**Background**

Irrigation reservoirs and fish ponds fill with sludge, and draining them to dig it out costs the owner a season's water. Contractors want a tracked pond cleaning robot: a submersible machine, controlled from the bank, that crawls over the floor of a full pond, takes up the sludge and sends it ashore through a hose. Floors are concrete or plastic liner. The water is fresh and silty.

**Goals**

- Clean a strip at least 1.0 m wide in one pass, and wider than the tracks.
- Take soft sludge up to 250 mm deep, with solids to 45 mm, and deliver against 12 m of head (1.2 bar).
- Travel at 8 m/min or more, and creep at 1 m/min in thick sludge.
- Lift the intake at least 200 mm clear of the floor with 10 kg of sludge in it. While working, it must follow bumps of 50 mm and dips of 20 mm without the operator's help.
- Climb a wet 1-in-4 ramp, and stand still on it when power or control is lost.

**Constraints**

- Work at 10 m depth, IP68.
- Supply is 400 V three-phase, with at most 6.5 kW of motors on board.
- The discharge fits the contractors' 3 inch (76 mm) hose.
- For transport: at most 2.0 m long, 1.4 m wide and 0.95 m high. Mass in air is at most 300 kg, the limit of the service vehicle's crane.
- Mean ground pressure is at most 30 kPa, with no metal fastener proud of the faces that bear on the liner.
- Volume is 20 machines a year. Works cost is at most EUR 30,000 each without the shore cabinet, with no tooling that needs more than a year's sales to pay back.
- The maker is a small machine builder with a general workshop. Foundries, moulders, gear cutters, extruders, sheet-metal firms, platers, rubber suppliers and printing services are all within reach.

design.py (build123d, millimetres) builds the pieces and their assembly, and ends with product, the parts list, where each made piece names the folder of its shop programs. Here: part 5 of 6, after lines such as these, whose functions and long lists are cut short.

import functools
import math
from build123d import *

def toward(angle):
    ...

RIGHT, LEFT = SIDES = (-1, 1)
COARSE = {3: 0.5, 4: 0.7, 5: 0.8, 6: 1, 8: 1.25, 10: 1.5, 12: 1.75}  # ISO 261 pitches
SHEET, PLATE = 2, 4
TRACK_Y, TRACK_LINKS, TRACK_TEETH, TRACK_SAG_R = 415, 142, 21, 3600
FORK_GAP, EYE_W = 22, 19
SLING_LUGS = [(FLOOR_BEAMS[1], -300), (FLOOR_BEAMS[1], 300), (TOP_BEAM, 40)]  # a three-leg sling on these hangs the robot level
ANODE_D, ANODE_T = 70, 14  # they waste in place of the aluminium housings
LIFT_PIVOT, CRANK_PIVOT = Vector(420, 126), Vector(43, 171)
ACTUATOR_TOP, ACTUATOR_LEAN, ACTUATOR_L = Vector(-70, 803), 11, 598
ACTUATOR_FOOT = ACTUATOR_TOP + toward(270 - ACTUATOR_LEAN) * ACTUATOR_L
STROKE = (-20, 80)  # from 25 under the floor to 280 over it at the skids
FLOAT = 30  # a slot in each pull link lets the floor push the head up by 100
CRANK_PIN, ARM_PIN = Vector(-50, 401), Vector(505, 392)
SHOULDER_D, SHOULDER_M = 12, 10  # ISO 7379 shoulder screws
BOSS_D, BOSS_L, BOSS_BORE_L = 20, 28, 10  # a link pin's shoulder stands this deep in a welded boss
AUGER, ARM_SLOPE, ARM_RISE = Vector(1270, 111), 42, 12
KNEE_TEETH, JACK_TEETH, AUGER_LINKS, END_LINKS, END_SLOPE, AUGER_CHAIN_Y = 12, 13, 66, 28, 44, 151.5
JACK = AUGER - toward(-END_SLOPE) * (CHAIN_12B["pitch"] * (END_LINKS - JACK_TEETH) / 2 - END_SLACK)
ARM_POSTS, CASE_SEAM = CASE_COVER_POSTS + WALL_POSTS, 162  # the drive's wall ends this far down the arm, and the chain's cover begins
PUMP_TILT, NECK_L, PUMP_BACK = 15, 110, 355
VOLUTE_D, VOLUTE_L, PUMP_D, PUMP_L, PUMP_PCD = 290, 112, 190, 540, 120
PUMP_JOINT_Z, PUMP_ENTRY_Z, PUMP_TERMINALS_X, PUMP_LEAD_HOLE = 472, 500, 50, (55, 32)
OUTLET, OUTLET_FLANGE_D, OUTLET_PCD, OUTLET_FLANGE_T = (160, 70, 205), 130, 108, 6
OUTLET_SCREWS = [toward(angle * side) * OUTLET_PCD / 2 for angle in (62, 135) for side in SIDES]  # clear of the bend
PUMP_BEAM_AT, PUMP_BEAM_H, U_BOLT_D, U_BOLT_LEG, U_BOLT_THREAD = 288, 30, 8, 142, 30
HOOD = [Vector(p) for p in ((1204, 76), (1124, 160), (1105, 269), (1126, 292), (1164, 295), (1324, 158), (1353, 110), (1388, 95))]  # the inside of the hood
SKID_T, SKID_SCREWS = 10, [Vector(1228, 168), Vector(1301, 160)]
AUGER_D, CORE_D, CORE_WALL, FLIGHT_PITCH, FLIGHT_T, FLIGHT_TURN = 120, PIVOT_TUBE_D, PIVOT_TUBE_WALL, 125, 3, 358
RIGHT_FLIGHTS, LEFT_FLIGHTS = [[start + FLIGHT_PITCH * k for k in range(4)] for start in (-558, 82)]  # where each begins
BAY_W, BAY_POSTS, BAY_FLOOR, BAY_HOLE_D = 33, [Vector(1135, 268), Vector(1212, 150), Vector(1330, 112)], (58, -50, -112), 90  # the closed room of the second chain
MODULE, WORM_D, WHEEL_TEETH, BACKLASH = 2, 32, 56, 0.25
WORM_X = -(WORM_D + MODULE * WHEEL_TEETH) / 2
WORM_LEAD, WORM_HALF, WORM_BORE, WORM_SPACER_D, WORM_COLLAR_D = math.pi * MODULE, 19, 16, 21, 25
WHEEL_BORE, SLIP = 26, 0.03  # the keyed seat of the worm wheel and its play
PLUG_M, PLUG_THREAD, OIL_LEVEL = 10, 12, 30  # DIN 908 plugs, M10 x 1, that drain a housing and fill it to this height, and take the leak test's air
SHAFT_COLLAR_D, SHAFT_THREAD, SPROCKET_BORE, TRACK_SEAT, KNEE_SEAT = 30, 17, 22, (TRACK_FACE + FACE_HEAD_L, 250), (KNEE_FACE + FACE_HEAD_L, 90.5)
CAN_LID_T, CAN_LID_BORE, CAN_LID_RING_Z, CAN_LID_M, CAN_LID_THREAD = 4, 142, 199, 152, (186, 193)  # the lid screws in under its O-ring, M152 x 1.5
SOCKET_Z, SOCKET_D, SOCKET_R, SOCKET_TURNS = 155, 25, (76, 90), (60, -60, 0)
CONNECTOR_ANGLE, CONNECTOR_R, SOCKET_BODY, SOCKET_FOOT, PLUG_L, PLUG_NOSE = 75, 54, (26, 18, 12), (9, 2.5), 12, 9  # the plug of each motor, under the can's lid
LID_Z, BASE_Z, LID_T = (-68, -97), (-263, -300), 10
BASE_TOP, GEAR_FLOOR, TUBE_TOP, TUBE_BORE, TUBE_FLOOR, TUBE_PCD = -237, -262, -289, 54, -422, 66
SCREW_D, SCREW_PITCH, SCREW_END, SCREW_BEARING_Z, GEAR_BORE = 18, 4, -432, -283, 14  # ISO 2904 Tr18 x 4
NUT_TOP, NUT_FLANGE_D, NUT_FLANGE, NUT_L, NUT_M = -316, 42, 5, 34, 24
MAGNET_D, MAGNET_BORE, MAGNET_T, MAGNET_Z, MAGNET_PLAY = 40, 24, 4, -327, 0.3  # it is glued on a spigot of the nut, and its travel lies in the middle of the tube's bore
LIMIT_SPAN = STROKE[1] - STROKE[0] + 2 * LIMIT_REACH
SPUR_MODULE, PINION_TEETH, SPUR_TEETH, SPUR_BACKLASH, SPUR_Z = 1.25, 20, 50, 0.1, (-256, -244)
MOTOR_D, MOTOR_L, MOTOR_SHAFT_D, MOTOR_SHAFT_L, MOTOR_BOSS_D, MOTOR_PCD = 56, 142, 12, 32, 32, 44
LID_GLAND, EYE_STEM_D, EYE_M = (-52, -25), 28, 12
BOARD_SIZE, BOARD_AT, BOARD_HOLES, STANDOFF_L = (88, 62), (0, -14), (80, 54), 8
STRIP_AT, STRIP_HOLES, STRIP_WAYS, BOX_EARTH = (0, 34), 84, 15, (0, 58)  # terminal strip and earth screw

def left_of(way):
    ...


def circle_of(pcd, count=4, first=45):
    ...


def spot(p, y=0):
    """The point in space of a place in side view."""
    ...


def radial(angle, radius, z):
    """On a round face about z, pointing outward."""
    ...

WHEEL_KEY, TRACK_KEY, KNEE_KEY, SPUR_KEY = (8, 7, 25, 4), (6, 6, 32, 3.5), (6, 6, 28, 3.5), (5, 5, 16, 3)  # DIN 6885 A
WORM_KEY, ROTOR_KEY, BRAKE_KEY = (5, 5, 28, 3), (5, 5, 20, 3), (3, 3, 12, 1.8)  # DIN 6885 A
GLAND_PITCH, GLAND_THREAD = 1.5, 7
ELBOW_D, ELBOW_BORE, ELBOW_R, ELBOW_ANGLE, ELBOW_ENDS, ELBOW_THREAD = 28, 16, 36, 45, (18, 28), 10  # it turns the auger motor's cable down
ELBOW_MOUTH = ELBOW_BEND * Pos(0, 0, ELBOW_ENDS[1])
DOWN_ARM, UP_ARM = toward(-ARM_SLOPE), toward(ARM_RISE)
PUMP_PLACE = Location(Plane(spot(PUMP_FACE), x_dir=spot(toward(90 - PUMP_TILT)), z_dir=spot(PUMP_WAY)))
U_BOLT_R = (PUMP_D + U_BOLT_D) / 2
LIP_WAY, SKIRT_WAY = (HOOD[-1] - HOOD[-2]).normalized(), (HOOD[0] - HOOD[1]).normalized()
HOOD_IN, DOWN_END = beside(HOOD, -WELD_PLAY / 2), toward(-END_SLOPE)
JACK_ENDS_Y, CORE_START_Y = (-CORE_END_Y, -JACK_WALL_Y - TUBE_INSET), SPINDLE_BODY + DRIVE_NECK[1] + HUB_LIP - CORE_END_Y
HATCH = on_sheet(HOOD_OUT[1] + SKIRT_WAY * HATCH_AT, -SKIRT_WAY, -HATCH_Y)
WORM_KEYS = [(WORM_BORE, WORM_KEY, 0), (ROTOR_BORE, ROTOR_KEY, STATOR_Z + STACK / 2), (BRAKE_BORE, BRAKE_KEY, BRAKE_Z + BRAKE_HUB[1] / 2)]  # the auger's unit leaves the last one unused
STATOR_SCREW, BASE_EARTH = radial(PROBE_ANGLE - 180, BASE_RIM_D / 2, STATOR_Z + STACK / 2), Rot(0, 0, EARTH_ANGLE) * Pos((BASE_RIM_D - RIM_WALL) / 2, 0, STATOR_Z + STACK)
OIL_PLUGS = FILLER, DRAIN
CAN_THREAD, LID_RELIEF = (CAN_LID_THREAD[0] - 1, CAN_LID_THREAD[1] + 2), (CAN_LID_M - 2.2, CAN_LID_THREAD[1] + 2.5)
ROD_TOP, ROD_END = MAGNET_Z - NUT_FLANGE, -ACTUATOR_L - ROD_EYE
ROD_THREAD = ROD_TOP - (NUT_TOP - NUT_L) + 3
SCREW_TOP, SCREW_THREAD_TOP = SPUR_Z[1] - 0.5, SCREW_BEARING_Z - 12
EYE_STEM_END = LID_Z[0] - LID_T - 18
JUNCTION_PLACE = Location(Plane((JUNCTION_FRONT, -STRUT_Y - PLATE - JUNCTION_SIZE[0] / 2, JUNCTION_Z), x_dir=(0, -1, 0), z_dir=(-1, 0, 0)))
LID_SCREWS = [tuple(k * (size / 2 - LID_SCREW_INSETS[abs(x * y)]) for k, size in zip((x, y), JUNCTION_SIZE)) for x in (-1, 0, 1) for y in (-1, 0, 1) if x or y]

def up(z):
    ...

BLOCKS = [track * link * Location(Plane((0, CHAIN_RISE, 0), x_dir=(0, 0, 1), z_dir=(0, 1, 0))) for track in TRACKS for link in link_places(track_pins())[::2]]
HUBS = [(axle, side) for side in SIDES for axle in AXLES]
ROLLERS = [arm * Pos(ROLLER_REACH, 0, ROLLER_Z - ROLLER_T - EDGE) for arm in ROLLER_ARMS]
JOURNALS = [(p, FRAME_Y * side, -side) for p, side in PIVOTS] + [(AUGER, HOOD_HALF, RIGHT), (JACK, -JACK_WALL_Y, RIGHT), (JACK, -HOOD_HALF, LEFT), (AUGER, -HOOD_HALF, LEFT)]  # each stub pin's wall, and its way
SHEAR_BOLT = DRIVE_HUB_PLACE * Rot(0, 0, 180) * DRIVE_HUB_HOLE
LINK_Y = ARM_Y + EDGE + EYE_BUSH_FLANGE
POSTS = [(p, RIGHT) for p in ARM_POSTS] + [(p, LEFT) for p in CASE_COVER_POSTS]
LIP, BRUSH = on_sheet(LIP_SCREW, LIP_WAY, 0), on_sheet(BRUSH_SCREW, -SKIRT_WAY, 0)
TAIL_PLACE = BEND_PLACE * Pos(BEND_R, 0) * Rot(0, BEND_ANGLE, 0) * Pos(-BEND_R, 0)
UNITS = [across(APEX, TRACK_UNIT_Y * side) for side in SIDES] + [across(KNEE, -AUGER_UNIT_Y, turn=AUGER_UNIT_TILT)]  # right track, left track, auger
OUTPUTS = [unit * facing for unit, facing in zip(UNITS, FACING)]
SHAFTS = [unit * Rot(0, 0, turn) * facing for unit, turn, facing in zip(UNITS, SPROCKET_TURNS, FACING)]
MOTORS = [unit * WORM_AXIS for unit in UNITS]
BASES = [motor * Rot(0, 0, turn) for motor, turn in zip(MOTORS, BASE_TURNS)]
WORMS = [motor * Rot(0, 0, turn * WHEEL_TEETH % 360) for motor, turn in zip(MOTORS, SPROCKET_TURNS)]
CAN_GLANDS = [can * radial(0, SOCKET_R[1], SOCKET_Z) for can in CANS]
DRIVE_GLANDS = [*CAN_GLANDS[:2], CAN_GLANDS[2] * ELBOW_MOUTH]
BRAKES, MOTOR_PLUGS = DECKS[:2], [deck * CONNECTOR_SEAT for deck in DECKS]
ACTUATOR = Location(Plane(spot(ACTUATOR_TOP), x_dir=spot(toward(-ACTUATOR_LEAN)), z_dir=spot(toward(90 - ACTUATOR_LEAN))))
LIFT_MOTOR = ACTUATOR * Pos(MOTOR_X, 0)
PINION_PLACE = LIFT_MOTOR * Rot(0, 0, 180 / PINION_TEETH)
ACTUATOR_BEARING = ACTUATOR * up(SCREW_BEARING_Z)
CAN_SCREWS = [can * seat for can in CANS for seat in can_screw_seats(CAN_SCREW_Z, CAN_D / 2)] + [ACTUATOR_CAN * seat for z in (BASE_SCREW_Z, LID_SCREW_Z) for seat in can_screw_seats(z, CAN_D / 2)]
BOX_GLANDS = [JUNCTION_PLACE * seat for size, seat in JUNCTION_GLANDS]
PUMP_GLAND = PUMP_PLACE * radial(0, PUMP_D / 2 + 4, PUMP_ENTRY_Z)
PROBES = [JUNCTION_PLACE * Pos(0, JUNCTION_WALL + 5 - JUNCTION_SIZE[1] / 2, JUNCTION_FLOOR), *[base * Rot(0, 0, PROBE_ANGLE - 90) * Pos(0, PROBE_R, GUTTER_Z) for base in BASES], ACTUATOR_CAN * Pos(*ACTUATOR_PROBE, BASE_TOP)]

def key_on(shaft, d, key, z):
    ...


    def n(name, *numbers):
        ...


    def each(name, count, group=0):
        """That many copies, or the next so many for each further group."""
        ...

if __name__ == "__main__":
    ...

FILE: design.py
    def one(*names):
        return [f"{name}-1" for name in names]

    def xyz(v):
        return [round(value, 3) for value in Vector(v)]

    def axis_of(place):
        return (place * up(1)).position - place.position

    def made(material, finish, *names):
        return {name: {"folder": name.lower().replace(" ", "_"), "material": material, "finish": finish} for name in names}

    def bought(what, material, *names, finish=None, **more):
        return {name: {"bought": what, "material": material, "finish": finish or material, **more} for name in names}

    def standard(what, *names, finish="stainless steel"):
        return {name: {"bought": what, "finish": finish} for name in names}

    def thread(male, d, pitch, start, end):
        return {"male": male, "d": d, "pitch": pitch, "from": xyz(start), "to": xyz(end)}

    def on_z(male, d, pitch, z0, z1, at=Vector()):
        return thread(male, d, pitch, at + Vector(0, 0, z0), at + Vector(0, 0, z1))

    def joined(how, first, *others):
        return [[first, other, how] for other in others]

    def paired(how, firsts, seconds):
        return [[a, b, how] for a, b in zip(firsts, seconds)]

    def put(names, way=None, travel=40, **more):
        return {"put": [names] if isinstance(names, str) else names, **({"from": xyz(way), "travel": travel} if way else {}), **more}

    def group(name, *steps):
        return {"group": name, "steps": list(steps)}

    def hinge(name, on, moves, at, axis=(0, 1, 0), **more):
        return {"name": name, "type": "hinge", "on": on, "moves": moves, "at": xyz(at), "axis": xyz(axis), **more}

    X, Y, Z = Vector(1, 0, 0), Vector(0, 1, 0), Vector(0, 0, 1)
    ALONG_ACTUATOR, ALONG_PUMP, OVER_PUMP, ALONG_LINK = axis_of(ACTUATOR), axis_of(PUMP_PLACE), spot(toward(90 - PUMP_TILT)), spot(CRANK_PIN - ARM_PIN).normalized()
    SIDE_NAMES, UNIT_NAMES, BLOCK_COUNT = ("right", "left"), ("right track", "left track", "knee"), TRACK_LINKS // 2
    UNIT_BODIES = "frame", "frame", "lift frame"
    STAINLESS, ALLOY = "stainless steel 316", "aluminium 6061-T6"
    PUMP = "submersible vortex sludge pump with its induction motor, 400 V 3~ 5.5 kW 2930 rpm, 3 inch, IP68, with thermal switches"
    TRACK_MOTOR = "built-in induction motor, stator and rotor, 400 V 3~ 0.25 kW 1400 rpm, class F, with thermal switch"
    AUGER_MOTOR = "built-in induction motor, stator and rotor, 400 V 3~ 0.37 kW 2800 rpm, class F, with thermal switch"
    GEAR_MOTOR = "dc gear motor, planetary 14:1, 56 mm, 24 V 2.2 A, 230 rpm, 1.6 N m, with suppression capacitors"
    BRAKE = "spring-applied brake 2 N m, 24 V 0.8 A, bore 10, 76 x 32"
    outlet_face = Vector(OUTLET)

    pieces = {
        **made(STAINLESS, "stainless steel", "Frame plate", "Floor beam", "Tie tube", "Rear strut", "Top beam", "Goose neck", "Axle", "Axle sleeve", "Right side cover", "Left side cover", "Cover post",
               "Rear strip", "Roller arm", "Motor can", "Track shaft", "Knee shaft", "Wheel spacer", "Pivot tube", "Pivot hub", "Stub pin", "Crank lever", "Crank upright", "Pull link",
               "Actuator can", "Actuator eye", "Actuator rod", "Lift screw", "Motor plate", "Right arm", "Left arm", "Arm post", "Knee strap", "Pump bulkhead", "Pump beam", "Chain case wall", "Pump U bolt",
               "Outlet flange", "Hose tail", "Hood back", "Hood deck", "Hood end", "Hood cheek", "Suction neck", "Flap clamp strip", "Auger core", "Left hand flight", "Right hand flight",
               "Junction lid", "Umbilical anchor", "Drive stay", "Head brace", "Brace lug", "U bolt pad", "Lifting lug", "Tow lug", "Tension lug", "Tension collar", "Roller sleeve", "Link boss",
               "Brake post", "Brake plate", "Jack wall", "Throat wall", "Tunnel floor", "Chain bay wall", "Chain bay cover", "Bay post", "Jack tube", "Auger spindle", "Auger drive hub",
               "Crank tube", "Crank hub", "Worm spacer", "Chain case cover", "Tunnel hatch", "Pin guide", "Neck strap", "Knee guard", "Lashing eye"),
        **made(ALLOY, "aluminium", "Gear housing", "Foot cap", "Motor base", "Motor can lid", "Blind cover", "Axle housing", "Nose cover", "Actuator base", "Actuator lid", "Actuator tube", "Junction box"),
        **made("alloy steel 42CrMo4", "steel", "Worm shaft", "Spur wheel", "Spur pinion"),
        **made("phosphor bronze", "bronze", "Lift nut"),
        **made("HDPE", "#3f454c plastic", "Road wheel"),
        **made("HDPE", "#8c8574 plastic", "Wall roller", "Right skid", "Left skid"),
        **made("PVC", "#70757a plastic", "Track block"),
        **made("rubber EPDM", "black rubber", "Front flap", "Outlet gasket"),
        **made("FR4", "green", "Lift and leak board"),

        **standard("ISO7380 M10x20", "Axle screw", "Stub screw", "Pump screw"),
        **standard("ISO7380 M10x30", "Rear axle screw"), **standard("ISO7380 M10x40", "Roller pin"), **standard("ISO4017 M8x50", "Tension screw"), **standard("ISO4032 M8", "Tension nut"),
        **standard("ISO7380 M8x16", "Bay screw", "Drive screw", "Wall screw", "Case cover screw", "Outlet screw", "Cheek screw"), **standard("ISO7380 M8x30", "Anode screw"),
        **standard("ISO4026 M10x30", "Rear axle stud, thread lock"), **standard("ISO7089 M10", "Rear axle washer"), **standard("ISO7380 M5x16", "Foot cap screw, thread lock"),
        **standard("ISO10642 M6x20", "Skid screw"), **standard("ISO4032 M6", "Skid nut", "Hatch nut"), **standard("ISO4762 M3x45", "Shear bolt"), **standard("ISO4762 M4x35", "Brake plate screw"), **standard("ISO7380 M4x45", "Brake screw"),
        **standard("ISO7380 M6x16", "Sprocket screw, thread lock", "Brush screw", "Clip screw"), **standard("ISO7380 M6x20", "Flap screw", "Anchor screw"),
        **standard("ISO7380 M8x25", "Stay bolt"), **standard("ISO7380 M8x20", "Brace screw"), **standard("ISO7380 M6x12", "Nose screw, thread lock", "Junction screw", "Hatch screw"),
        **standard("ISO4762 M6x25", "Stay screw"), **standard("ISO4762 M4x6", "Earth screw"), **standard("ISO4026 M5x8", "Stator set screw"), **standard("ISO4032 M10", "Roller nut", "Rear axle nut"),
        **standard("ISO7380 M5x12", "Lid screw"), **standard("ISO7380 M5x8", "Can screw, thread lock"),
        **standard("ISO4762 M6x16", "Gear cover screw"), **standard("ISO4762 M5x35", "Tube screw"), **standard("ISO4762 M5x20", "Base screw"),
        **standard("ISO4762 M5x10", "Spur screw, thread lock", "Motor screw, thread lock"), **standard("ISO4762 M3x10", "Terminal screw"), **standard("ISO4762 M3x6", "Board screw", "Socket screw, thread lock"),
        **standard("ISO4026 M4x5", "Pinion set screw"), **standard("RIVET 5x7", "Block rivet"),
        **standard("ISO7040 M12", "Eye nut"), **standard("ISO7040 M10", "Fork nut"), **standard("ISO10511 M4", "Brake nut"), **standard("ISO10511 M3", "Shear bolt nut"),
        **standard("ISO7040 M8", "U bolt nut", "Stay nut", "Brace nut"), **standard("ISO7040 M6", "Lip nut", "Anchor nut", "Clip nut"),
        **standard("BEARING 6202", "Foot bearing inner ring", "Foot bearing outer ring", finish="steel"),
        **standard("BEARING 6004", "Head bearing inner ring", "Head bearing outer ring", finish="steel"),
        **standard("BEARING 6005", "Shaft bearing inner ring", "Shaft bearing outer ring", finish="steel"),
        **bought("double-row angular contact ball bearing 3203, 17 x 40 x 17.5, static rating 8.8 kN, sealed", "bearing steel 100Cr6", "Screw bearing inner ring", "Screw bearing outer ring", finish="steel"),
        **{name: {"bought": f"ORING {size}", "material": "rubber NBR", "finish": "black rubber"}
           for name, size in (("Can ring", "148x3"), ("Cover ring", "117x3"), ("Tube ring", "77x2"), ("Base ring", "65x2"), ("Spigot ring", "38x2"), ("Foot cap ring", "31x2"), ("Eye ring", "18x2"))},
        **{name: piece for name, length in (("Link pin", 10 + BOSS_BORE_L), ("Fork pin", FORK_GAP + 2 * PLATE))
           for piece in bought(f"shoulder screw 12 x {length}, M10, ISO 7379, A4", STAINLESS, name, threads=[on_z(True, SHOULDER_M, 1.5, -length, -length - 16)]).values()},
        **bought("flanged polymer bush 20 x 23 x 16.5, flange 30, for use under water", "acetal (POM)", "Wheel bush", finish="dark grey plastic"),
        **bought("self-aligning polymer ball bush 20 x 35 x 16, ISO 12240-1 series E, for use under water", "acetal (POM)", "Hub bush", "Hub bush race", finish="dark grey plastic"),
        **bought("flanged polymer bush 12 x 14 x 9, flange 20, for use under water", "acetal (POM)", "Eye bush", finish="dark grey plastic"),
        **bought("flanged steel-backed PTFE bush 30 x 34 x 26, flange 42, ISO 3547", "steel", "Rod bush"),
        **bought("O-ring 153 x 2, nbr", "rubber NBR", "Lid ring", finish="black rubber"),
        **bought("snap-in grommet for a 14 mm cable, hole 20, panel 4", "rubber EPDM", "Grommet", finish="black rubber"),
        **bought("rubber-lined P-clip 12 x 15, DIN 3016, W5", STAINLESS, "Cable clip", grams=8),
        **bought("crimp ring terminal M4, 1.5 mm2, tinned", "copper", "Earth tag", finish="steel"),
        **bought("bore circlip DIN 472 40 x 1.75, groove 42.5 x 1.85, stainless", "stainless spring steel 301", "Seal circlip", finish="stainless steel", flexible=True),
        **bought("rotary shaft seal 20 x 30 x 7, type AS, nbr", "rubber NBR", "Worm seal", finish="black rubber", grams=6),
        **bought("rotary shaft seal 25 x 40 x 7, type AS, nbr, stainless spring", "rubber NBR", "Shaft seal", finish="black rubber", grams=10),
        **bought("silicon carbide seat in an nbr cup for a 25 mm mechanical seal, 42 x 7", "rubber NBR", "Face seal seat", finish="dark grey", grams=18),
        **bought("nbr bellows head of a 25 mm mechanical seal, silicon carbide face, stainless spring, 10 bar, fitted 18 long", "rubber NBR", "Face seal head", finish="black rubber", grams=35),
        **bought("screw plug DIN 908 M10 x 1 with a captive nbr seal, A4", STAINLESS, "Oil plug", threads=[on_z(True, PLUG_M, 1, 0, -8)]),
        **bought(f"magnesium disc anode {ANODE_D} x {ANODE_T} with a steel bush, for fresh water", "magnesium", "Anode", finish="zinc", grams=105),
        **bought("rod seal with wiper lip 30 x 40 x 7, nbr", "rubber NBR", "Rod seal", finish="black rubber", grams=6),
        **bought("shaft circlip DIN 471 15 x 1, groove 14.3 x 1.1", "spring steel", "Rotor circlip", finish="blackened steel", flexible=True),
        **bought("shaft circlip DIN 471 10 x 1, groove 9.6 x 1.1", "spring steel", "Brake circlip", finish="blackened steel", flexible=True),
        **bought("bore circlip DIN 472 35 x 1.5, groove 37 x 1.6", "spring steel", "Foot circlip", finish="blackened steel", flexible=True),
        **bought("bore circlip DIN 472 40 x 1.75, groove 42.5 x 1.85", "spring steel", "Screw circlip", finish="blackened steel", flexible=True),
        **{name: piece for name, key in (("Wheel key", WHEEL_KEY), ("Track key", TRACK_KEY), ("Knee key", KNEE_KEY), ("Spur key", SPUR_KEY), ("Worm key", WORM_KEY), ("Rotor key", ROTOR_KEY), ("Brake key", BRAKE_KEY))
           for piece in bought("parallel key DIN6885 A {} x {} x {}, A4".format(*key), STAINLESS, name).values()},
        **bought("large washer 6.4 x 30 x 1.5, A4", STAINLESS, "Sprocket washer"),
        **bought("large washer 5.3 x 20 x 1.5, A2", "stainless steel 304", "Spur washer"),
        **bought("large washer 10.5 x 30 x 2.5, A4", STAINLESS, "Axle washer"),
        **bought(f"case-hardened and ground worm, module {MODULE}, single start, right hand, pitch diameter {WORM_D}, bore {WORM_BORE}, keyway 5", "case-hardening steel 16MnCr5", "Worm", finish="steel"),
        **bought(f"throated worm wheel, module {MODULE}, {WHEEL_TEETH} teeth, centres {-WORM_X:g}, CuSn12Ni, bore {WHEEL_BORE}, keyway 8", "phosphor bronze", "Worm wheel", finish="bronze"),
        **bought(f"stainless roller chain 12B-1 with a bridge plate on each outer link, {TRACK_LINKS} pitches", STAINLESS, "Track chain"),
        **{name: piece for name, links in (("Auger chain", AUGER_LINKS), ("End chain", END_LINKS))
           for piece in bought(f"stainless roller chain 12B-1 with hardened pins, working load 1.5 kN, {links} pitches", STAINLESS, name).values()},
        **bought(f"stainless sprocket 12B-1, {TRACK_TEETH} teeth, bore {SPROCKET_BORE}, keyway 6", STAINLESS, "Track sprocket"),
        **bought(f"stainless sprocket 12B-1, {KNEE_TEETH} teeth, bore {SPROCKET_BORE}, keyway 6", STAINLESS, "Knee sprocket"),
        **bought(f"stainless weld-on sprocket 12B-1, {JACK_TEETH} teeth, bore {CORE_D}", STAINLESS, "Jack sprocket", "Auger sprocket"),
        **bought(TRACK_MOTOR, "electrical steel M400-50A", "Track motor stator", finish="copper", grams=3000),
        **bought(TRACK_MOTOR, "electrical steel M400-50A", "Track motor rotor", finish="steel", grams=1100),
        **bought(AUGER_MOTOR, "electrical steel M400-50A", "Auger motor stator", finish="copper", grams=3000),
        **bought(AUGER_MOTOR, "electrical steel M400-50A", "Auger motor rotor", finish="steel", grams=1100),
        **bought(BRAKE, "steel", "Track brake", grams=597), **bought(BRAKE, "steel", "Track brake disc", grams=53),
        **bought(GEAR_MOTOR, "steel", "Lift motor", grams=1515, threads=[on_z(False, 5, 0.8, 0, 10, p) for p in circle_of(MOTOR_PCD)]),
        **bought(GEAR_MOTOR, "steel C45", "Lift motor shaft", finish="steel", grams=35),
        **bought(f"limit switch strip, two normally closed reed contacts 24 V 3 A, 6 mT, {LIMIT_SPAN} apart, potted", "PA6", "Limit switch strip", finish="black plastic"),
        **bought(f"ring magnet {MAGNET_D} x {MAGNET_BORE} x {MAGNET_T}, ferrite Y30, magnetised along its axis", "ferrite", "Limit magnet", finish="dark grey", grams=16),
        **bought(PUMP, "ductile iron", "Pump volute", finish="#33363a paint",
                 threads=[on_z(False, 10, 1.5, 0, 17, p) for p in circle_of(PUMP_PCD)] + [on_z(False, 8, 1.25, 0, -12, outlet_face + p) for p in OUTLET_SCREWS]),
        **bought(PUMP, ALLOY, "Pump oil housing", "Pump motor housing", finish="#33363a paint"),
        **bought(PUMP, ALLOY, "Pump cover", finish="#33363a paint", threads=[thread(False, 25, GLAND_PITCH, (PUMP_D / 2 + 4, 0, PUMP_ENTRY_Z), (PUMP_D / 2 - 7, 0, PUMP_ENTRY_Z))]),
        **bought(PUMP, "electrical steel M400-50A", "Pump stator", finish="copper", grams=17000),
        **bought(PUMP, "steel", "Pump rotor", "Pump main bearing", "Pump tail bearing"),
        **bought(PUMP, "PA6", "Pump terminal block", finish="white plastic"),
        **bought(PUMP, "ductile iron", "Pump impeller", finish="cast iron"),
        **bought(PUMP, STAINLESS, "Pump mechanical seal"),
        **bought("reinforced suction hose, 3 inch", "rubber NR", "Suction hose", finish="black rubber"),
        **bought("hose clamp 86 to 91, W5", STAINLESS, "Hose clamp"),
        **bought("stainless weld bend 76.1 x 2, R 95, 60 degrees", STAINLESS, "Outlet bend"),
        **bought("strip brush in a stainless holder, polypropylene bristles", "PP", "Strip brush", finish="black plastic", grams=900),
        **bought("weld socket M20 x 1.5, A4", STAINLESS, "Gland socket", threads=[on_z(False, 20, GLAND_PITCH, 0, SOCKET_R[0] - SOCKET_R[1])]),
        **{name: piece for name, size, grams in (("Lift gland", 16, 28), ("Drive gland", 20, 47), ("Supply gland", 25, 72))
           for piece in bought(f"brass cable gland M{size} x 1.5, IP68", "brass", name, finish="nickel-plated", grams=grams, threads=[on_z(True, size, GLAND_PITCH, 0, -GLAND_THREAD)]).values()},
        **bought(f"brass swivel elbow {ELBOW_ANGLE} degrees, M20 x 1.5 male to female, IP68", "brass", "Gland elbow", finish="nickel-plated", grams=150,
                 threads=[on_z(True, 20, GLAND_PITCH, 0, -GLAND_THREAD), thread(False, 20, GLAND_PITCH, ELBOW_MOUTH.position, (ELBOW_MOUTH * up(-ELBOW_THREAD)).position)]),
        # The pump's connector has 6 ways and the multicore's 18, in the same shell
        **bought("wet-mate bulkhead connector M25, 600 V, keyed, moulded on its cable tail", STAINLESS, "Umbilical connector", finish="black rubber", grams=260, threads=[on_z(True, 25, GLAND_PITCH, 0, -18)]),
        **bought("lock nut M25 x 1.5, A4", STAINLESS, "Connector nut", threads=[on_z(False, 25, GLAND_PITCH, 0, 5)]),
        **bought("male-female hexagon standoff M3 x 8 + 5, 5.5 across flats, brass", "brass", "Board standoff", threads=[on_z(True, 3, 0.5, 0, -5), on_z(False, 3, 0.5, STANDOFF_L, STANDOFF_L - 6)]),
        **bought(f"two-tier screw terminal block with mounting feet, 2 x {STRIP_WAYS} ways, 1.5 mm2, 450 V, 17 A", "PA6", "Terminal strip", finish="white plastic", grams=50),
        **bought("keyed 12-way socket housing with a mounting foot and crimp contacts, 4.2 pitch, 600 V 9 A", "PA6", "Motor socket", finish="white plastic", grams=8),
        **bought("keyed 12-way latching plug with crimp contacts, 4.2 pitch, 600 V 9 A", "PA6", "Motor plug", finish="white plastic", grams=7),
        **bought("leak sensor, two electrodes, 24 V", "PA6", "Leak probe", finish="black plastic", grams=3),
    }
    pieces["Pump U bolt"]["threads"] = [thread(True, U_BOLT_D, COARSE[U_BOLT_D], (-U_BOLT_LEG, U_BOLT_R * side, 0), (U_BOLT_THREAD - U_BOLT_LEG, U_BOLT_R * side, 0)) for side in SIDES]
    pieces["Motor can"]["threads"] = [on_z(False, CAN_LID_M, GLAND_PITCH, *CAN_THREAD[::-1])]
    pieces["Motor can lid"]["threads"] = [on_z(True, CAN_LID_M, GLAND_PITCH, *CAN_LID_THREAD)]
    pieces["Actuator eye"]["threads"] = [on_z(True, EYE_M, COARSE[EYE_M], EYE_STEM_END, LID_Z[0] - 3)]
    pieces["Actuator rod"]["threads"] = [on_z(False, NUT_M, GLAND_PITCH, ROD_TOP, ROD_TOP - ROD_THREAD)]
    pieces["Lift nut"]["threads"] = [on_z(True, NUT_M, GLAND_PITCH, ROD_TOP - 3, NUT_TOP - NUT_L), on_z(False, SCREW_D, SCREW_PITCH, NUT_TOP, NUT_TOP - NUT_L)]
    pieces["Lift screw"]["threads"] = [on_z(True, SCREW_D, SCREW_PITCH, SCREW_END, SCREW_THREAD_TOP)]

    # ------------------------------------------------------------ bodies and joins

    STATORS, ROTORS = each("Track motor stator", 2) + one("Auger motor stator"), each("Track motor rotor", 2) + one("Auger motor rotor")
    OUTPUT_SHAFTS, OUTPUT_HOUSINGS = each("Track shaft", 2) + one("Knee shaft"), each("Axle housing", 2) + one("Nose cover")
    SPROCKETS, SPROCKET_KEYS = each("Track sprocket", 2) + one("Knee sprocket"), each("Track key", 2) + one("Knee key")
    FLIGHTS = each("Left hand flight", len(RIGHT_FLIGHTS)) + each("Right hand flight", len(LEFT_FLIGHTS))
    ARMS, COVERS = one("Right arm", "Left arm"), one("Right side cover", "Left side cover")
    BLIND_SCREWS = [n("Gear cover screw", *numbers) for numbers in ((13, 14), (15, 16), (17, 18, 19, 20))]
    BALL_BUSH = "Hub bush", "Hub bush race"
    BRAKED = [("Track brake disc", "Brake key", "Brake circlip")] * 2 + [()]
    SKIDS, HOOD_ENDS, HOOD_WALLS = one("Right skid", "Left skid"), one("Chain bay cover", "Hood end"), one("Jack wall", "Throat wall", "Chain bay wall")
    PUMP_CASE = one("Pump volute", "Pump oil housing", "Pump motor housing", "Pump cover", "Pump stator", "Pump terminal block", "Pump main bearing", "Pump tail bearing") + each("Pump mechanical seal", 2)

    def of_unit(k, count, *names):
        return [copy for name in names for copy in each(name, count, k)]

    bodies = {
        "frame": each("Frame plate", 2),
        **{f"{name} shaft": [OUTPUT_SHAFTS[k], SPROCKETS[k], SPROCKET_KEYS[k], *of_unit(k, 1, "Worm wheel", "Wheel key", "Wheel spacer", "Face seal head", "Sprocket washer", "Sprocket screw, thread lock"), *of_unit(k, 2, "Shaft bearing inner ring")]
           for k, name in enumerate(UNIT_NAMES)},
        **{f"{name} worm": [ROTORS[k], *of_unit(k, 1, "Worm shaft", "Worm", "Worm spacer", "Worm key", "Rotor key", "Rotor circlip", "Foot bearing inner ring", "Head bearing inner ring", *BRAKED[k])] for k, name in enumerate(UNIT_NAMES)},
        **{f"wheel {k + 1}": n("Road wheel", k + 1) + each("Wheel bush", 2, k) for k in range(len(HUBS))},
        **{f"{name} roller": n("Wall roller", k + 1) for k, name in enumerate(SIDE_NAMES)},
        "crank": one("Crank tube") + of_unit(0, 2, "Crank hub", *BALL_BUSH, "Crank lever", "Crank upright") + n("Link pin", 1, 3) + n("Link boss", 1, 3) + n("Fork pin", 2) + n("Fork nut", 2),
        **{f"{name} link": n("Pull link", k + 1) + n("Eye bush", 2 * k + 1) for k, name in enumerate(SIDE_NAMES)},
        "float bush": n("Eye bush", 2),
        "actuator": one("Actuator base", "Actuator can", "Actuator lid", "Actuator eye", "Eye ring", "Eye nut", "Actuator tube", "Tube ring", "Rod bush", "Rod seal", "Limit switch strip", "Screw circlip", "Seal circlip", "Motor plate", "Lift motor")
        + each("Tube screw", 4) + each("Motor screw, thread lock", 8) + n("Screw bearing outer ring") + n("Can ring", 4, 5) + n("Can screw, thread lock", *range(10, 16)) + n("Eye bush", 5, 6) + n("Lift gland", 2)
        + n("Leak probe", 5) + n("Earth tag", 5) + n("Earth screw", 5),
        "rod": one("Actuator rod", "Lift nut", "Limit magnet") + n("Eye bush", 7, 8),
        "lift screw": one("Lift screw", "Spur key", "Spur wheel", "Spur washer", "Spur screw, thread lock", "Screw bearing inner ring"),
        "lift pinion": one("Spur pinion", "Pinion set screw", "Lift motor shaft"),

        "lift frame": ARMS + one("Pivot tube") + each("Pivot hub", 2) + of_unit(1, 2, *BALL_BUSH) + each("Arm post", len(POSTS)) + of_unit(0, 2, "Knee strap", "U bolt pad", "U bolt nut", "Brace screw", "Brace nut", "Hose clamp", "Hood cheek", "Hatch screw", "Hatch nut")
        + one("Pump bulkhead", "Pump beam", "Chain case wall", "Auger chain", "End chain", "Pump U bolt", "Suction hose", "Outlet gasket", "Outlet flange", "Outlet bend", "Hose tail", "Hood back", "Hood deck", "Suction neck",
              "Tunnel floor", "Front flap", "Flap clamp strip", "Strip brush", "Nose cover", "Auger motor stator", "Head brace", "Brace lug", "Cable clip", "Clip screw", "Clip nut", "Gland elbow",
              "Chain case cover", "Tunnel hatch", "Pin guide", "Knee guard", "Lashing eye")
        + SKIDS + HOOD_ENDS + HOOD_WALLS + of_unit(0, 3, "Bay post", "Bay screw", "Wall screw", "Case cover screw")
        + of_unit(0, 4, "Nose screw, thread lock", "Pump screw", "Outlet screw", "Cheek screw", "Skid screw", "Skid nut") + of_unit(0, 5, "Flap screw", "Brush screw") + each("Lip nut", 10) + PUMP_CASE + n("Supply gland", 2)
        + n("Link pin", 2, 4) + n("Link boss", 2, 4) + n("Eye bush", 4) + n("Leak probe", 4) + of_unit(1, 4, "Stub pin", "Stub screw") + of_unit(2, 2, "Shaft bearing outer ring", "Cover ring", "Oil plug", "Socket screw, thread lock")
        + of_unit(2, 3, "Can screw, thread lock", "Brake post", "Brake plate screw") + of_unit(2, 4, "Base screw", "Gear cover screw", "Foot cap screw, thread lock") + BLIND_SCREWS[2] + n("Can ring", 8)
        + of_unit(2, 1, "Gear housing", "Foot bearing outer ring", "Head bearing outer ring", "Motor base", "Worm seal", "Base ring", "Motor can", "Motor can lid", "Gland socket", "Can ring", "Blind cover", "Shaft seal", "Face seal seat",
                  "Drive gland", "Stator set screw", "Earth tag", "Earth screw", "Anode", "Anode screw", "Foot circlip", "Foot cap", "Foot cap ring", "Spigot ring", "Brake plate", "Motor socket", "Motor plug"),
        "jack shaft": one("Jack tube") + each("Jack sprocket", 2) + n("Pivot hub", 4, 5) + n("Hub bush", 6, 7) + n("Hub bush race", 6, 7),
        "auger": one("Auger core", "Auger drive hub", "Auger spindle", "Auger sprocket", "Shear bolt", "Shear bolt nut") + n("Pivot hub", 3) + n("Hub bush", 5, 8) + n("Hub bush race", 5, 8) + FLIGHTS,
        "impeller": one("Pump rotor", "Pump impeller"),
    }

    joins = [  # all welds are TIG; stators are shrunk into their warm bases; every screw without a nylon nut is set with thread lock
        *[join for plate in each("Frame plate", 2) for join in joined("weld", plate, *each("Floor beam", 2), "Tie tube-1")],
        *[join for strut in each("Rear strut", 2) for join in joined("weld", strut, "Floor beam-1", "Tie tube-1", "Top beam-1")],
        *joined("weld", "Top beam-1", *each("Goose neck", 2), "Lifting lug-3"), *joined("weld", "Floor beam-2", *each("Lifting lug", 2)), ["Tie tube-1", "Tow lug-1", "weld"],
        *paired("weld", each("Frame plate", 2), each("Tension lug", 2)), *paired("weld", each("Crank upright", 2) + ARMS, n("Link boss", 1, 3, 2, 4)),
        *paired("weld", COVERS * 2, each("Rear strip", 2) + each("Cover post", 2)), *paired("weld", each("Rear strip", 2), each("Roller arm", 2)),
        *joined("weld", "Crank tube-1", *of_unit(0, 2, "Crank hub", "Crank lever", "Crank upright")), *joined("weld", "Pivot tube-1", *each("Pivot hub", 2), *ARMS, "Head brace-1"),
        *paired("weld", each("Goose neck", 2), each("Neck strap", 2)), *joined("weld", "Right arm-1", *one("Knee guard", "Lashing eye")), ["Chain bay cover-1", "Pin guide-1", "weld"], *joined("weld", "Hood back-1", *each("Hatch nut", 2)),
        *joined("weld", "Pump beam-1", *ARMS, *each("U bolt pad", 2)), *paired("weld", ARMS, each("Knee strap", 2)), *joined("weld", "Pump bulkhead-1", *each("Knee strap", 2)),
        *[[ARMS[side == LEFT], copy, "weld"] for copy, (p, side) in zip(each("Arm post", len(POSTS)), POSTS)],
        *joined("weld", "Hood back-1", "Hood deck-1", "Suction neck-1", "Brace lug-1"), *[join for sheet in one("Hood back", "Hood deck") for join in joined("weld", sheet, "Hood end-1", "Tunnel floor-1", *HOOD_WALLS, *each("Hood cheek", 2))],
        *joined("weld", "Tunnel floor-1", "Jack wall-1", "Chain bay wall-1"), *joined("weld", "Chain bay wall-1", *each("Bay post", len(BAY_POSTS))),
        *paired("weld", [end for end in HOOD_ENDS for p in SKID_SCREWS], each("Skid nut", 4)),
        *joined("weld", "Jack tube-1", *each("Jack sprocket", 2), *n("Pivot hub", 4, 5)), ["Auger spindle-1", "Auger sprocket-1", "weld"],
        *joined("weld", "Auger core-1", "Auger drive hub-1", "Pivot hub-3", *FLIGHTS), *joined("weld", "Outlet bend-1", "Outlet flange-1", "Hose tail-1"),
        *paired("weld", each("Motor can", 3), each("Gland socket", 3)), *paired("snap", each("Motor socket", 3) + each("Gear housing", 3), each("Motor plug", 3) + each("Foot circlip", 3)),
        *paired("press", [copy for copy in each("Road wheel", len(HUBS)) for side in SIDES], each("Wheel bush", 2 * len(HUBS))),
        *paired("press", each("Crank hub", 2) + each("Pivot hub", 5) + one("Auger spindle"), each("Hub bush race", len(JOURNALS))),
        *paired("press", each("Pull link", 2) + [copy for copy in one("Actuator eye", "Actuator rod") for side in SIDES], n("Eye bush", 1, 3, 5, 6, 7, 8)),
        *paired("press", each("Motor base", 3) * 2, STATORS + each("Worm seal", 3)), *paired("press", OUTPUT_HOUSINGS * 2 + OUTPUT_SHAFTS, of_unit(0, 3, "Shaft seal", "Face seal seat", "Face seal head")),
        *paired("press", each("Worm shaft", 3) * 3, of_unit(0, 3, "Worm", "Foot bearing inner ring", "Head bearing inner ring")),
        *paired("press", [copy for copy in OUTPUT_SHAFTS for side in SIDES], each("Shaft bearing inner ring", 6)), ["Lift screw-1", "Screw bearing inner ring-1", "press"],
        *joined("press", "Actuator tube-1", "Rod bush-1", "Rod seal-1"),
        *paired("snap", n("Worm shaft", 1, 2, 3, 1, 2) + one("Actuator base", "Actuator tube"), each("Rotor circlip", 3) + each("Brake circlip", 2) + one("Screw circlip", "Seal circlip")),
        *paired("snap", n("Rear strut", 2, 2, 1), each("Grommet", 3)),
        *joined("clamp", "Suction hose-1", *each("Hose clamp", 2)), *joined("press", "Suction hose-1", "Pump volute-1", "Suction neck-1"),
        *[[f"Block rivet-{k + 1}", f"Track chain-{k // BLOCK_COUNT + 1}", "stake"] for k in range(len(BLOCKS))],
        *paired("glue", one("Actuator tube", "Lift nut", "Junction box") + each("Motor base", 3) + one("Actuator base"), one("Limit switch strip", "Limit magnet") + each("Leak probe", len(PROBES))),
        ["Lift nut-1", "Actuator rod-1", "glue"],  # screwed home with high-strength thread lock
    ]

    # ------------------------------------------------------------ axes

    joints = [
        *[hinge(name, on, f"{name} shaft", unit.position) for name, on, unit in zip(UNIT_NAMES, UNIT_BODIES, UNITS)],
        *[hinge(f"{name} motor", on, f"{name} worm", motor.position, axis_of(motor)) for name, on, motor in zip(UNIT_NAMES, UNIT_BODIES, MOTORS)],
        *[hinge(f"wheel {k + 1}", "frame", f"wheel {k + 1}", spot(p, TRACK_Y * side)) for k, (p, side) in enumerate(HUBS)],
        *[hinge(f"{name} roller", "frame", f"{name} roller", roller.position, Z) for name, roller in zip(SIDE_NAMES, ROLLERS)],
        hinge("actuator", "frame", "actuator", spot(ACTUATOR_TOP)),
        {"name": "lift", "type": "slide", "on": "actuator", "moves": "rod", "at": xyz(spot(ACTUATOR_FOOT)), "axis": xyz(-ALONG_ACTUATOR), "range": list(STROKE), "after": {"float": 0}},
        hinge("lift screw", "actuator", "lift screw", ACTUATOR_BEARING.position, ALONG_ACTUATOR),
        hinge("lift motor", "actuator", "lift pinion", (LIFT_MOTOR * up(BASE_TOP)).position, ALONG_ACTUATOR),
        hinge("crank", "frame", "crank", spot(CRANK_PIVOT), -Y),
        *[hinge(f"{name} link", "crank", f"{name} link", spot(CRANK_PIN, LINK_Y * side)) for name, side in zip(SIDE_NAMES, SIDES)],
        {"name": "float", "type": "slide", "on": "right link", "moves": "float bush", "at": xyz(spot(ARM_PIN, -LINK_Y)), "axis": xyz(ALONG_LINK), "range": [0, FLOAT], "holds_by": "load"},
        hinge("head", "frame", "lift frame", spot(LIFT_PIVOT), -Y),
        hinge("jack shaft", "lift frame", "jack shaft", spot(JACK, sum(JACK_ENDS_Y) / 2)),
        hinge("auger", "lift frame", "auger", spot(AUGER)),
        hinge("pump", "lift frame", "impeller", PUMP_PLACE.position, ALONG_PUMP),
    ]
    loops = [{"between": ["rod", "crank"], "at": xyz(spot(ACTUATOR_FOOT)), "axis": xyz(Y)},
             {"between": ["float bush", "lift frame"], "at": xyz(spot(ARM_PIN, -LINK_Y)), "axis": xyz(Y)},
             {"between": ["left link", "lift frame"], "type": "slot", "at": xyz(spot(ARM_PIN, LINK_Y)), "axis": xyz(Y), "along": xyz(ALONG_LINK)}]
    couples = [
        {"follows": "jack shaft", "drive": "auger", "between": ["Jack sprocket-2", "Auger sprocket-1"], "belt": "End chain-1"},
        {"follows": "knee", "drive": "jack shaft", "between": ["Knee sprocket-1", "Jack sprocket-1"], "belt": "Auger chain-1"},
        *[{"follows": f"{name} motor", "drive": name, "ratio": -WHEEL_TEETH, "between": of_unit(k, 1, "Worm", "Worm wheel")} for k, name in enumerate(UNIT_NAMES)],
        *[{"follows": f"wheel {k + 1}", "drive": UNIT_NAMES[side == LEFT], "between": [f"Road wheel-{k + 1}", SPROCKETS[side == LEFT]], "belt": f"Track chain-{1 + (side == LEFT)}"} for k, (p, side) in enumerate(HUBS)],
        {"follows": "lift screw", "drive": "lift", "ratio": 360 / SCREW_PITCH, "between": ["Lift screw-1", "Lift nut-1"]},
        {"follows": "lift motor", "drive": "lift screw", "ratio": -SPUR_TEETH / PINION_TEETH, "between": ["Spur pinion-1", "Spur wheel-1"]},
    ]
    drives = [
        *[{"joint": name, "by": [STATORS[k], ROTORS[k]], "rated": 60, "peak": 120, "speed": 150, "brake": True} for k, name in enumerate(UNIT_NAMES[:2])],  # 1.7 N m x 56 x 0.63
        {"joint": "auger", "by": [STATORS[2], ROTORS[2]], "rated": 47, "peak": 94, "speed": 277},  # 1.26 N m x 56 x 0.7 x 13 / 12, and 0.88 for the chains
        {"joint": "lift", "by": ["Lift motor-1", "Lift motor shaft-1"], "rated": 2200, "peak": 4400, "speed": 6},  # 1.6 N m x 2.5 on Tr18 x 4 at 0.35; the board cuts the motor off at twice that
        {"joint": "pump", "by": ["Pump stator-1", "Pump rotor-1"], "rated": 18, "peak": 45, "speed": 17580},
    ]

    # ------------------------------------------------------------ order of assembly

    def worm_unit(k):
        """Builds that unit aside, with its sprocket still off. It is tried with air at 1 bar through a plug's hole, then filled with gear oil; the room between its two seals is filled before the outer one goes on."""
        name, top, out = UNIT_NAMES[k], axis_of(MOTORS[k]), axis_of(OUTPUTS[k])
        c = lambda *names: of_unit(k, 1, *names)
        rings = lambda j: [f"Shaft bearing {ring} ring-{2 * k + j}" for ring in ("inner", "outer")]
        keyed = lambda key: put(c(key), axis_of(key_on(WORMS[k], *WORM_KEYS[0])), 15)
        brake = [put(c("Track brake", "Track brake disc"), top), put(each("Brake screw", 3, k), top, 50), put(each("Brake nut", 3, k), -top, 15)] if BRAKED[k] else []
        deck = [put(each("Brake post", 3, k), top), put(f"@{name} deck", top), put(each("Brake plate screw", 3, k), top)]
        unplug = (MOTOR_PLUGS[k] * Pos(0, -PLUG_NOSE - 1)).position - MOTOR_PLUGS[k].position
        return [
            group(f"{name} can", put(c("Motor can")), put(c("Gland socket"), axis_of(CAN_GLANDS[k])),
                  *([] if BRAKED[k] else [put("Gland elbow-1", axis_of(CAN_GLANDS[k]))]), put(c("Drive gland"), axis_of(DRIVE_GLANDS[k]))),
            group(f"{name} lid", put(c("Motor can lid")), put(f"Can ring-{k + 6}", -top)),
            group(f"{name} foot cap", put(c("Foot cap")), put(c("Foot cap ring"), top, 15)),
            group(f"{name} worm", put(c("Worm shaft")), put(c("Head bearing inner ring", "Head bearing outer ring"), top, 150), keyed("Worm key"), put(c("Worm"), -top, 80)),
            group(f"{name} base", put(c("Motor base")), put(c("Worm seal"), -top), put(c("Spigot ring"), -top, 15), put(c("Can ring"), top, 60), put(f"Leak probe-{k + 2}", top, 70), put(STATORS[k], top, 80),
                  put(c("Stator set screw"), axis_of(BASES[k] * STATOR_SCREW), 15), put(c("Earth tag"), top), put(c("Earth screw"), top)),
            group(f"{name} wheel", put(OUTPUT_SHAFTS[k]), put(c("Wheel key"), axis_of(key_on(SHAFTS[k], WHEEL_BORE, WHEEL_KEY, 0)), 15), put(c("Worm wheel"), -out, 70), put(c("Wheel spacer"), -out),
                  put(rings(1), -out), put(rings(2), out, 100)),
            group(f"{name} blind cover", put(c("Blind cover")), put(f"Cover ring-{2 * k + 1}", out)),
            group(f"{name} output", put(OUTPUT_HOUSINGS[k]), put(f"Cover ring-{2 * k + 2}", -out), put(c("Shaft seal"), -out, 170), put(c("Face seal seat"), out)),
            group(f"{name} deck", put(c("Brake plate")), put(c("Motor socket"), top), put(each("Socket screw, thread lock", 2, k), top, 20), *brake),
            group(f"{name} unit", put(c("Gear housing")), put(c("Foot circlip"), -top), put(f"@{name} blind cover", -out), put(BLIND_SCREWS[k], -out, 25),
                  put(f"@{name} wheel", out, 100), put(f"@{name} output", out, 250), put(each("Gear cover screw", 4, k), out, 25), put(c("Face seal head"), out, 70),
                  put(f"@{name} worm", top, 130, lead=round(WORM_LEAD, 3), at=xyz(MOTORS[k].position)),
                  # The shaft stands on its top end while a sleeve presses the foot bearing on by its inner ring
                  put(c("Worm spacer"), -top, 50), put(c("Foot bearing inner ring", "Foot bearing outer ring"), -top), put(f"@{name} foot cap", -top), put(each("Foot cap screw, thread lock", 4, k), -top, 25),
                  put(c("Base ring"), top, 130), put(f"@{name} base", top, 140), put(of_unit(k, 4, "Base screw"), top, 110),
                  keyed("Rotor key"), put(ROTORS[k], top, 90), put(c("Rotor circlip"), top, 50), *([keyed("Brake key"), *deck, put(c("Brake circlip"), top)] if BRAKED[k] else deck), put(f"@{name} can", top, 130),
                  *[put(copy, axis_of(CAN_SCREWS[3 * k + j]), 15) for j, copy in enumerate(of_unit(k, 3, "Can screw, thread lock"))],
                  # The cable's cores are crimped and pushed into the plug behind the gland; it is plugged in, in sight, before the lid goes on
                  put(c("Motor plug"), path=[xyz(unplug), xyz(top * 45)]), put(f"@{name} lid", top),
                  *[put(copy, axis_of(UNITS[k] * plug), 15) for copy, plug in zip(each("Oil plug", 2, k), OIL_PLUGS)]),
        ]

    def sprocket_steps(k):
        out = axis_of(OUTPUTS[k])
        return [put(SPROCKET_KEYS[k], path=[xyz(axis_of(key_on(SHAFTS[k], SPROCKET_BORE, TRACK_KEY, 0)) * 5), xyz(out * 40)]), put(SPROCKETS[k], out, 50), put(f"Sprocket washer-{k + 1}", out), put(f"Sprocket screw, thread lock-{k + 1}", out)]

    def both_sides(*names, first=0, count=1, way=1, travel=40):
        """Those pieces, from the right and from the left in turn."""
        return [put(each(name, count, first + k), Y * side * way, travel) for name in names for k, side in enumerate(SIDES)]

    def bushed(journal, way):
        return put([f"{name}-{journal}" for name in BALL_BUSH], way)

    def pivot_ends(hub, first):
        """Both ends of a pivot's tube, from that journal on."""
        return [*both_sides(hub), *[bushed(first + k, Y * side) for k, side in enumerate(SIDES)], *both_sides("Stub pin", first=first - 1)]

    def track_side(k):
        name, out, wheels = SIDE_NAMES[k], Y * SIDES[k], range(4 * k, 4 * k + 4)
        return [
            put(f"@{UNIT_NAMES[k]} unit", path=[xyz(-out * 10), xyz(X * 6), xyz(-out * 70)]), put(each("Drive screw", 4, k), out), *sprocket_steps(k),
            put(f"Drive stay-{k + 1}", -X, 240), put(each("Stay screw", 2, k), -out), put(f"Stay bolt-{k + 1}", out), put(f"Stay nut-{k + 1}", -out, 20),
            put(each("Axle", 4, k), out), put(each("Axle washer", 3, k) + n("Tension collar", k + 1), -out, 20), put(each("Axle screw", 3, k) + n("Rear axle screw", k + 1), -out),
            put(f"Rear axle stud, thread lock-{k + 1}", out),
            *[group(f"road wheel {j + 1}", put(f"Road wheel-{j + 1}"), put(f"Wheel bush-{2 * j + 1}", -out, 60), put(f"Wheel bush-{2 * j + 2}", out)) for j in wheels],
            *[put(f"@road wheel {j + 1}", out, 110) for j in wheels], put(each("Axle sleeve", 4, k), out),
            put(f"Track chain-{k + 1}", in_place="wound"),
            *[put(f"{piece}-{j + 1}", axis_of(BLOCKS[j]), 20) for j in range(k * BLOCK_COUNT, (k + 1) * BLOCK_COUNT) for piece in ("Track block", "Block rivet")],
            group(f"{name} cover", put(COVERS[k]), put(f"Cover post-{k + 1}", -out), put(f"Rear strip-{k + 1}", out), put(f"Roller arm-{k + 1}", -Z),
                  put(f"Wall roller-{k + 1}", -Z), put(f"Roller sleeve-{k + 1}", -Z), put(f"Roller pin-{k + 1}", -Z, 50), put(f"Roller nut-{k + 1}", Z, 15)),
            group(f"{name} tensioner", put(f"Tension screw-{k + 1}"), put(f"Tension nut-{k + 1}", -X, 50)), put(f"@{name} tensioner", X),
            put(f"@{name} cover", out, 120), put(each("Axle screw", 3, k + 2), out, 50),
            *[put(f"Rear axle {piece}-{k + 1}", path=[xyz(out * lift), xyz(-X * 40)]) for piece, lift in (("washer", 13), ("nut", 11))],
            put(f"Anode-{k + 1}", -out, 20), put(f"Anode screw-{k + 1}", -out),
        ]

    BEHIND_BOX, OUT_OF_HOOD, OVER_ARM = axis_of(JUNCTION_PLACE), spot(-left_of(HOOD[-2] - HOOD[0])), spot(left_of(DOWN_ARM))
    order = [
        put("Frame plate-2"), put(each("Floor beam", 2) + one("Tie tube"), -Y), put("Tow lug-1", -Y, 640), put("Rear strut-2", -Y, 500), put("Top beam-1", -Y), put("Goose neck-2", -Y, 150), put("Goose neck-1", -Y, 150),
        *both_sides("Neck strap"),
        put("Rear strut-1", -Y, 260), put("Frame plate-1", -Y), put(each("Lifting lug", len(SLING_LUGS)), Z, 50), *both_sides("Tension lug", way=-1),

        group("crank", put("Crank tube-1"), *both_sides("Crank lever", "Crank upright", travel=360), put("Link boss-1", -Y), put("Link boss-3", Y), *pivot_ends("Crank hub", 1)),
        put("@crank", -X, 260), *both_sides("Stub screw"),

        *worm_unit(2),
        group("auger drive", put("@knee unit"), put("Chain case wall-1", -Y), put(each("Nose screw, thread lock", 4), -Y), *sprocket_steps(2),
              put("Cable clip-1", Y), put("Clip screw-1", Y), put("Clip nut-1", -Y, 15)),
        group("outlet", put("Outlet flange-1"), put("Outlet bend-1", ALONG_PUMP), put("Hose tail-1", axis_of(TAIL_PLACE))),
        group("pump", put(PUMP_CASE + bodies["impeller"]), put("Supply gland-2", axis_of(PUMP_GLAND))),
        group("auger", put("Auger core-1"), *[put(copy, -Y, 560) for copy in FLIGHTS[len(RIGHT_FLIGHTS) - 1::-1]], *[put(copy, Y, 560) for copy in FLIGHTS[len(RIGHT_FLIGHTS):]],
              put("Auger drive hub-1", -Y), put("Pivot hub-3", Y), bushed(5, Y), put("Stub pin-5", Y)),
        group("spindle", put("Auger spindle-1"), put("Auger sprocket-1", -Y), bushed(8, -Y)),
        group("jack shaft", put("Jack tube-1"), *[put(copy, way) for way, k in ((Y, 1), (-Y, 2)) for copy in (f"Jack sprocket-{k}", f"Pivot hub-{k + 3}")], bushed(6, Y), bushed(7, -Y)),
        group("bay cover", put("Chain bay cover-1"), put(each("Skid nut", 2) + one("Pin guide"), Y), put(each("Stub pin", 2, 3), Y), put(each("Stub screw", 2, 3), -Y)),
        group("hood", put("Hood back-1"), put("Hood deck-1", X), put("Jack wall-1", -Y, 480), put(each("Hatch nut", 2), path=[xyz(-axis_of(HATCH) * 15), xyz(spot(SKIRT_WAY) * 150)]),
              put("Throat wall-1", Y, 480), put("Tunnel floor-1", -Y, 480), put("Chain bay wall-1", -Y), put(each("Bay post", len(BAY_POSTS)), -Y),
              put("Hood end-1", Y), put(each("Skid nut", 2, 1), -Y, 15), put("Suction neck-1", ALONG_PUMP), put("Brace lug-1", -X), put(each("Hood cheek", 2), spot(toward(125)), 200),
              put("Front flap-1", axis_of(LIP)), put("Flap clamp strip-1", axis_of(LIP)), put(each("Flap screw", 5), axis_of(LIP)), put(each("Lip nut", 5), -axis_of(LIP), 15),
              put(each("Brush screw", 5), path=[xyz(-axis_of(BRUSH) * 45), xyz(OUT_OF_HOOD * 100)]), put("Stub pin-6", -Y, 480), put("Stub screw-6", path=[xyz(Y * 40), xyz(spot(DOWN_END) * 300)]), put("@jack shaft", -Y, 480),
              put("@auger", OUT_OF_HOOD, 200), put("Stub screw-5", Y), put("@spindle", -Y, 70), put("Shear bolt-1", axis_of(SHEAR_BOLT), 50), put("Shear bolt nut-1", path=[xyz(Z * 12), xyz(-X * 32), xyz(-Z * 100)]),
              # The cover goes on with the jack shaft's pin at the slack end of its slot; that pin is then pushed up and clamped, before the skid hides its screw
              put("End chain-1", in_place="wound"), put("@bay cover", -Y), put(each("Bay screw", len(BAY_POSTS)), -Y), *[put(copy, Y * side) for copy, side in zip(SKIDS, SIDES)], *both_sides("Skid screw", count=2),
              put("Strip brush-1", axis_of(BRUSH), 200), put(each("Lip nut", 5, 1), axis_of(BRUSH), 200)),
        group("right arm", put("Right arm-1"), put(each("Arm post", len(ARM_POSTS)), Y), put(one("Knee strap") + n("Link boss", 2), -Y), put(one("Knee guard", "Lashing eye"), Z)),
        group("left arm", put("Left arm-1"), put(each("Arm post", len(POSTS))[len(ARM_POSTS):], -Y), put(n("Knee strap", 2) + n("Link boss", 4), Y), put("Anode-3", -Y), put("Anode screw-3", -Y)),
        group("lift frame", put("Pivot tube-1"), put("@left arm", Y, 240), put(one("Pump bulkhead", "Pump beam"), -Y), put("@right arm", -Y, 240), put(each("U bolt pad", 2), -OVER_PUMP, 25), put("Head brace-1", X, 60),
              *pivot_ends("Pivot hub", 3),
              put("@pump", path=[xyz(ALONG_PUMP * 60), xyz(OVER_PUMP * 55), xyz(ALONG_PUMP * 600)]), put(each("Pump screw", 4), -ALONG_PUMP),
              put("Pump U bolt-1", OVER_PUMP, 260), put(each("U bolt nut", 2), -OVER_PUMP, 25),
              put("Outlet gasket-1", ALONG_PUMP, 15), put("@outlet", ALONG_PUMP, 15), put(each("Outlet screw", 4), ALONG_PUMP, 130),
              put("@auger drive", path=[xyz(Y * 40), xyz(Z * 450)]), put(each("Wall screw", 2), path=[xyz(Y * 20), xyz(OVER_ARM * 200)]), put("Wall screw-3", Y, 20),
              put("Suction hose-1", -ALONG_PUMP, 60), put("Hose clamp-1", -ALONG_PUMP, 320), put("Hose clamp-2", -ALONG_PUMP, 60),
              put("@hood", -ALONG_PUMP, 200), *both_sides("Cheek screw", count=2), put(each("Brace screw", 2), -Z, 30), put(each("Brace nut", 2), path=[xyz(Z * 15), xyz(-X * 45)]),
              # The open chain is led round both sprockets and closed through the hatch; the drive is slid up to tension it, and the case is shut
              put("Auger chain-1", in_place="wound"), put("Chain case cover-1", path=[xyz(Y * 15), xyz(-spot(DOWN_ARM) * 75), xyz(OVER_ARM * 200)]), put(each("Case cover screw", 3), Y, 20),
              put("Tunnel hatch-1", axis_of(HATCH)), put(each("Hatch screw", 2), axis_of(HATCH), 20)),
        put("@lift frame", path=[xyz(Z * 120), xyz(X * 700)]), *both_sides("Stub screw", first=2),
        *[group(f"{name} link", put(f"Pull link-{k + 1}"), put(each("Eye bush", 2, k), -Y * SIDES[k])) for k, name in enumerate(SIDE_NAMES)],
        *[put(f"@{name} link", Y * side, 20) for name, side in zip(SIDE_NAMES, SIDES)], *both_sides("Link pin", count=2),

        *worm_unit(0), *worm_unit(1), *track_side(0), *track_side(1),

        # Screw and spur gears are greased, and the leads of the limit contacts are glued to the wall, clear of the spur wheel
        group("screw", put("Lift screw-1"), put(one("Screw bearing inner ring", "Screw bearing outer ring"), ALONG_ACTUATOR, 50), put("Spur key-1", axis_of(key_on(ACTUATOR, GEAR_BORE, SPUR_KEY, 0)), 15)),
        group("rod", put("Actuator rod-1"), put("Lift nut-1", ALONG_ACTUATOR), put("Limit magnet-1", ALONG_ACTUATOR)),
        group("tube", put("Actuator tube-1"), put("Rod bush-1", ALONG_ACTUATOR, 170), put("Rod seal-1", -ALONG_ACTUATOR), put("Seal circlip-1", -ALONG_ACTUATOR),
              put("Limit switch strip-1", ALONG_ACTUATOR, 140), put("Tube ring-1", ALONG_ACTUATOR)),
        group("lift motor", put(one("Lift motor", "Lift motor shaft")), put("Motor plate-1", -ALONG_ACTUATOR), put(each("Motor screw, thread lock", 4), -ALONG_ACTUATOR), put("Spur pinion-1", -ALONG_ACTUATOR),
              put("Pinion set screw-1", axis_of(PINION_PLACE * radial(0, 0, 0)), 15)),
        group("actuator lid", put("Actuator lid-1"), put("Eye ring-1", ALONG_ACTUATOR), put("Actuator eye-1", ALONG_ACTUATOR), put("Eye nut-1", -ALONG_ACTUATOR, 50), put("Can ring-5", -ALONG_ACTUATOR),
              put("Lift gland-2", ALONG_ACTUATOR), *both_sides("Eye bush", first=4, travel=15)),
        group("actuator", put("Actuator base-1"), put("@screw", -ALONG_ACTUATOR, 70), put("Screw circlip-1", -ALONG_ACTUATOR, 160), put("@rod", -ALONG_ACTUATOR, 140), put("@tube", -ALONG_ACTUATOR, 340),
              put(each("Tube screw", 4), ALONG_ACTUATOR, 70), *[put(copy, ALONG_ACTUATOR) for copy in one("Spur wheel", "Spur washer", "Spur screw, thread lock")], put("@lift motor", ALONG_ACTUATOR),
              put(each("Motor screw, thread lock", 4, 1), ALONG_ACTUATOR, 20), *[put(f"{name}-5", ALONG_ACTUATOR, 20) for name in ("Leak probe", "Earth tag", "Earth screw")],
              put("Can ring-4", ALONG_ACTUATOR, 180), put("Actuator can-1", ALONG_ACTUATOR, 190), put("@actuator lid", ALONG_ACTUATOR),
              *[put(f"Can screw, thread lock-{j + 1}", axis_of(CAN_SCREWS[j]), 15) for j in range(9, 15)], *both_sides("Eye bush", first=6, travel=15)),
        put("@actuator", -X, 200), put(each("Fork pin", 2), -Y, 50), put(each("Fork nut", 2), Y, 20),

        group("junction box", put("Junction box-1"), put(each("Board standoff", 4) + one("Terminal strip", "Leak probe"), BEHIND_BOX, 60), put(each("Terminal screw", 2), BEHIND_BOX, 60),
              put("Lift and leak board-1", BEHIND_BOX, 60), put(each("Board screw", 4), BEHIND_BOX, 60),
              *[put(copy, axis_of(seat), 15) for copy, seat in zip(n("Drive gland", 4, 5, 6) + one("Supply gland", "Lift gland"), BOX_GLANDS)],
              put("Earth tag-4", BEHIND_BOX, 60), put("Earth screw-4", BEHIND_BOX, 60), put("Lid ring-1", BEHIND_BOX), put("Junction lid-1", BEHIND_BOX), put(each("Lid screw", len(LID_SCREWS)), BEHIND_BOX)),
        put("@junction box", -X, 150), put(each("Junction screw", 2), Y, 20),
        group("anchor", put("Umbilical anchor-1"), put(each("Umbilical connector", 2), -X), put(each("Connector nut", 2), X)),
        put("@anchor", -X, 160), put(each("Anchor screw", 2), -Y, 25), put(each("Anchor nut", 2), Y, 15), put(each("Grommet", 2), Y, 15), put("Grommet-3", -Y, 15),
    ]

    # ------------------------------------------------------------ cables: inside the junction box and the cans, the cores that run together are one line

    def cable(d, *through, finish="black rubber"):
        return {"d": d, "finish": finish, "through": list(through)}
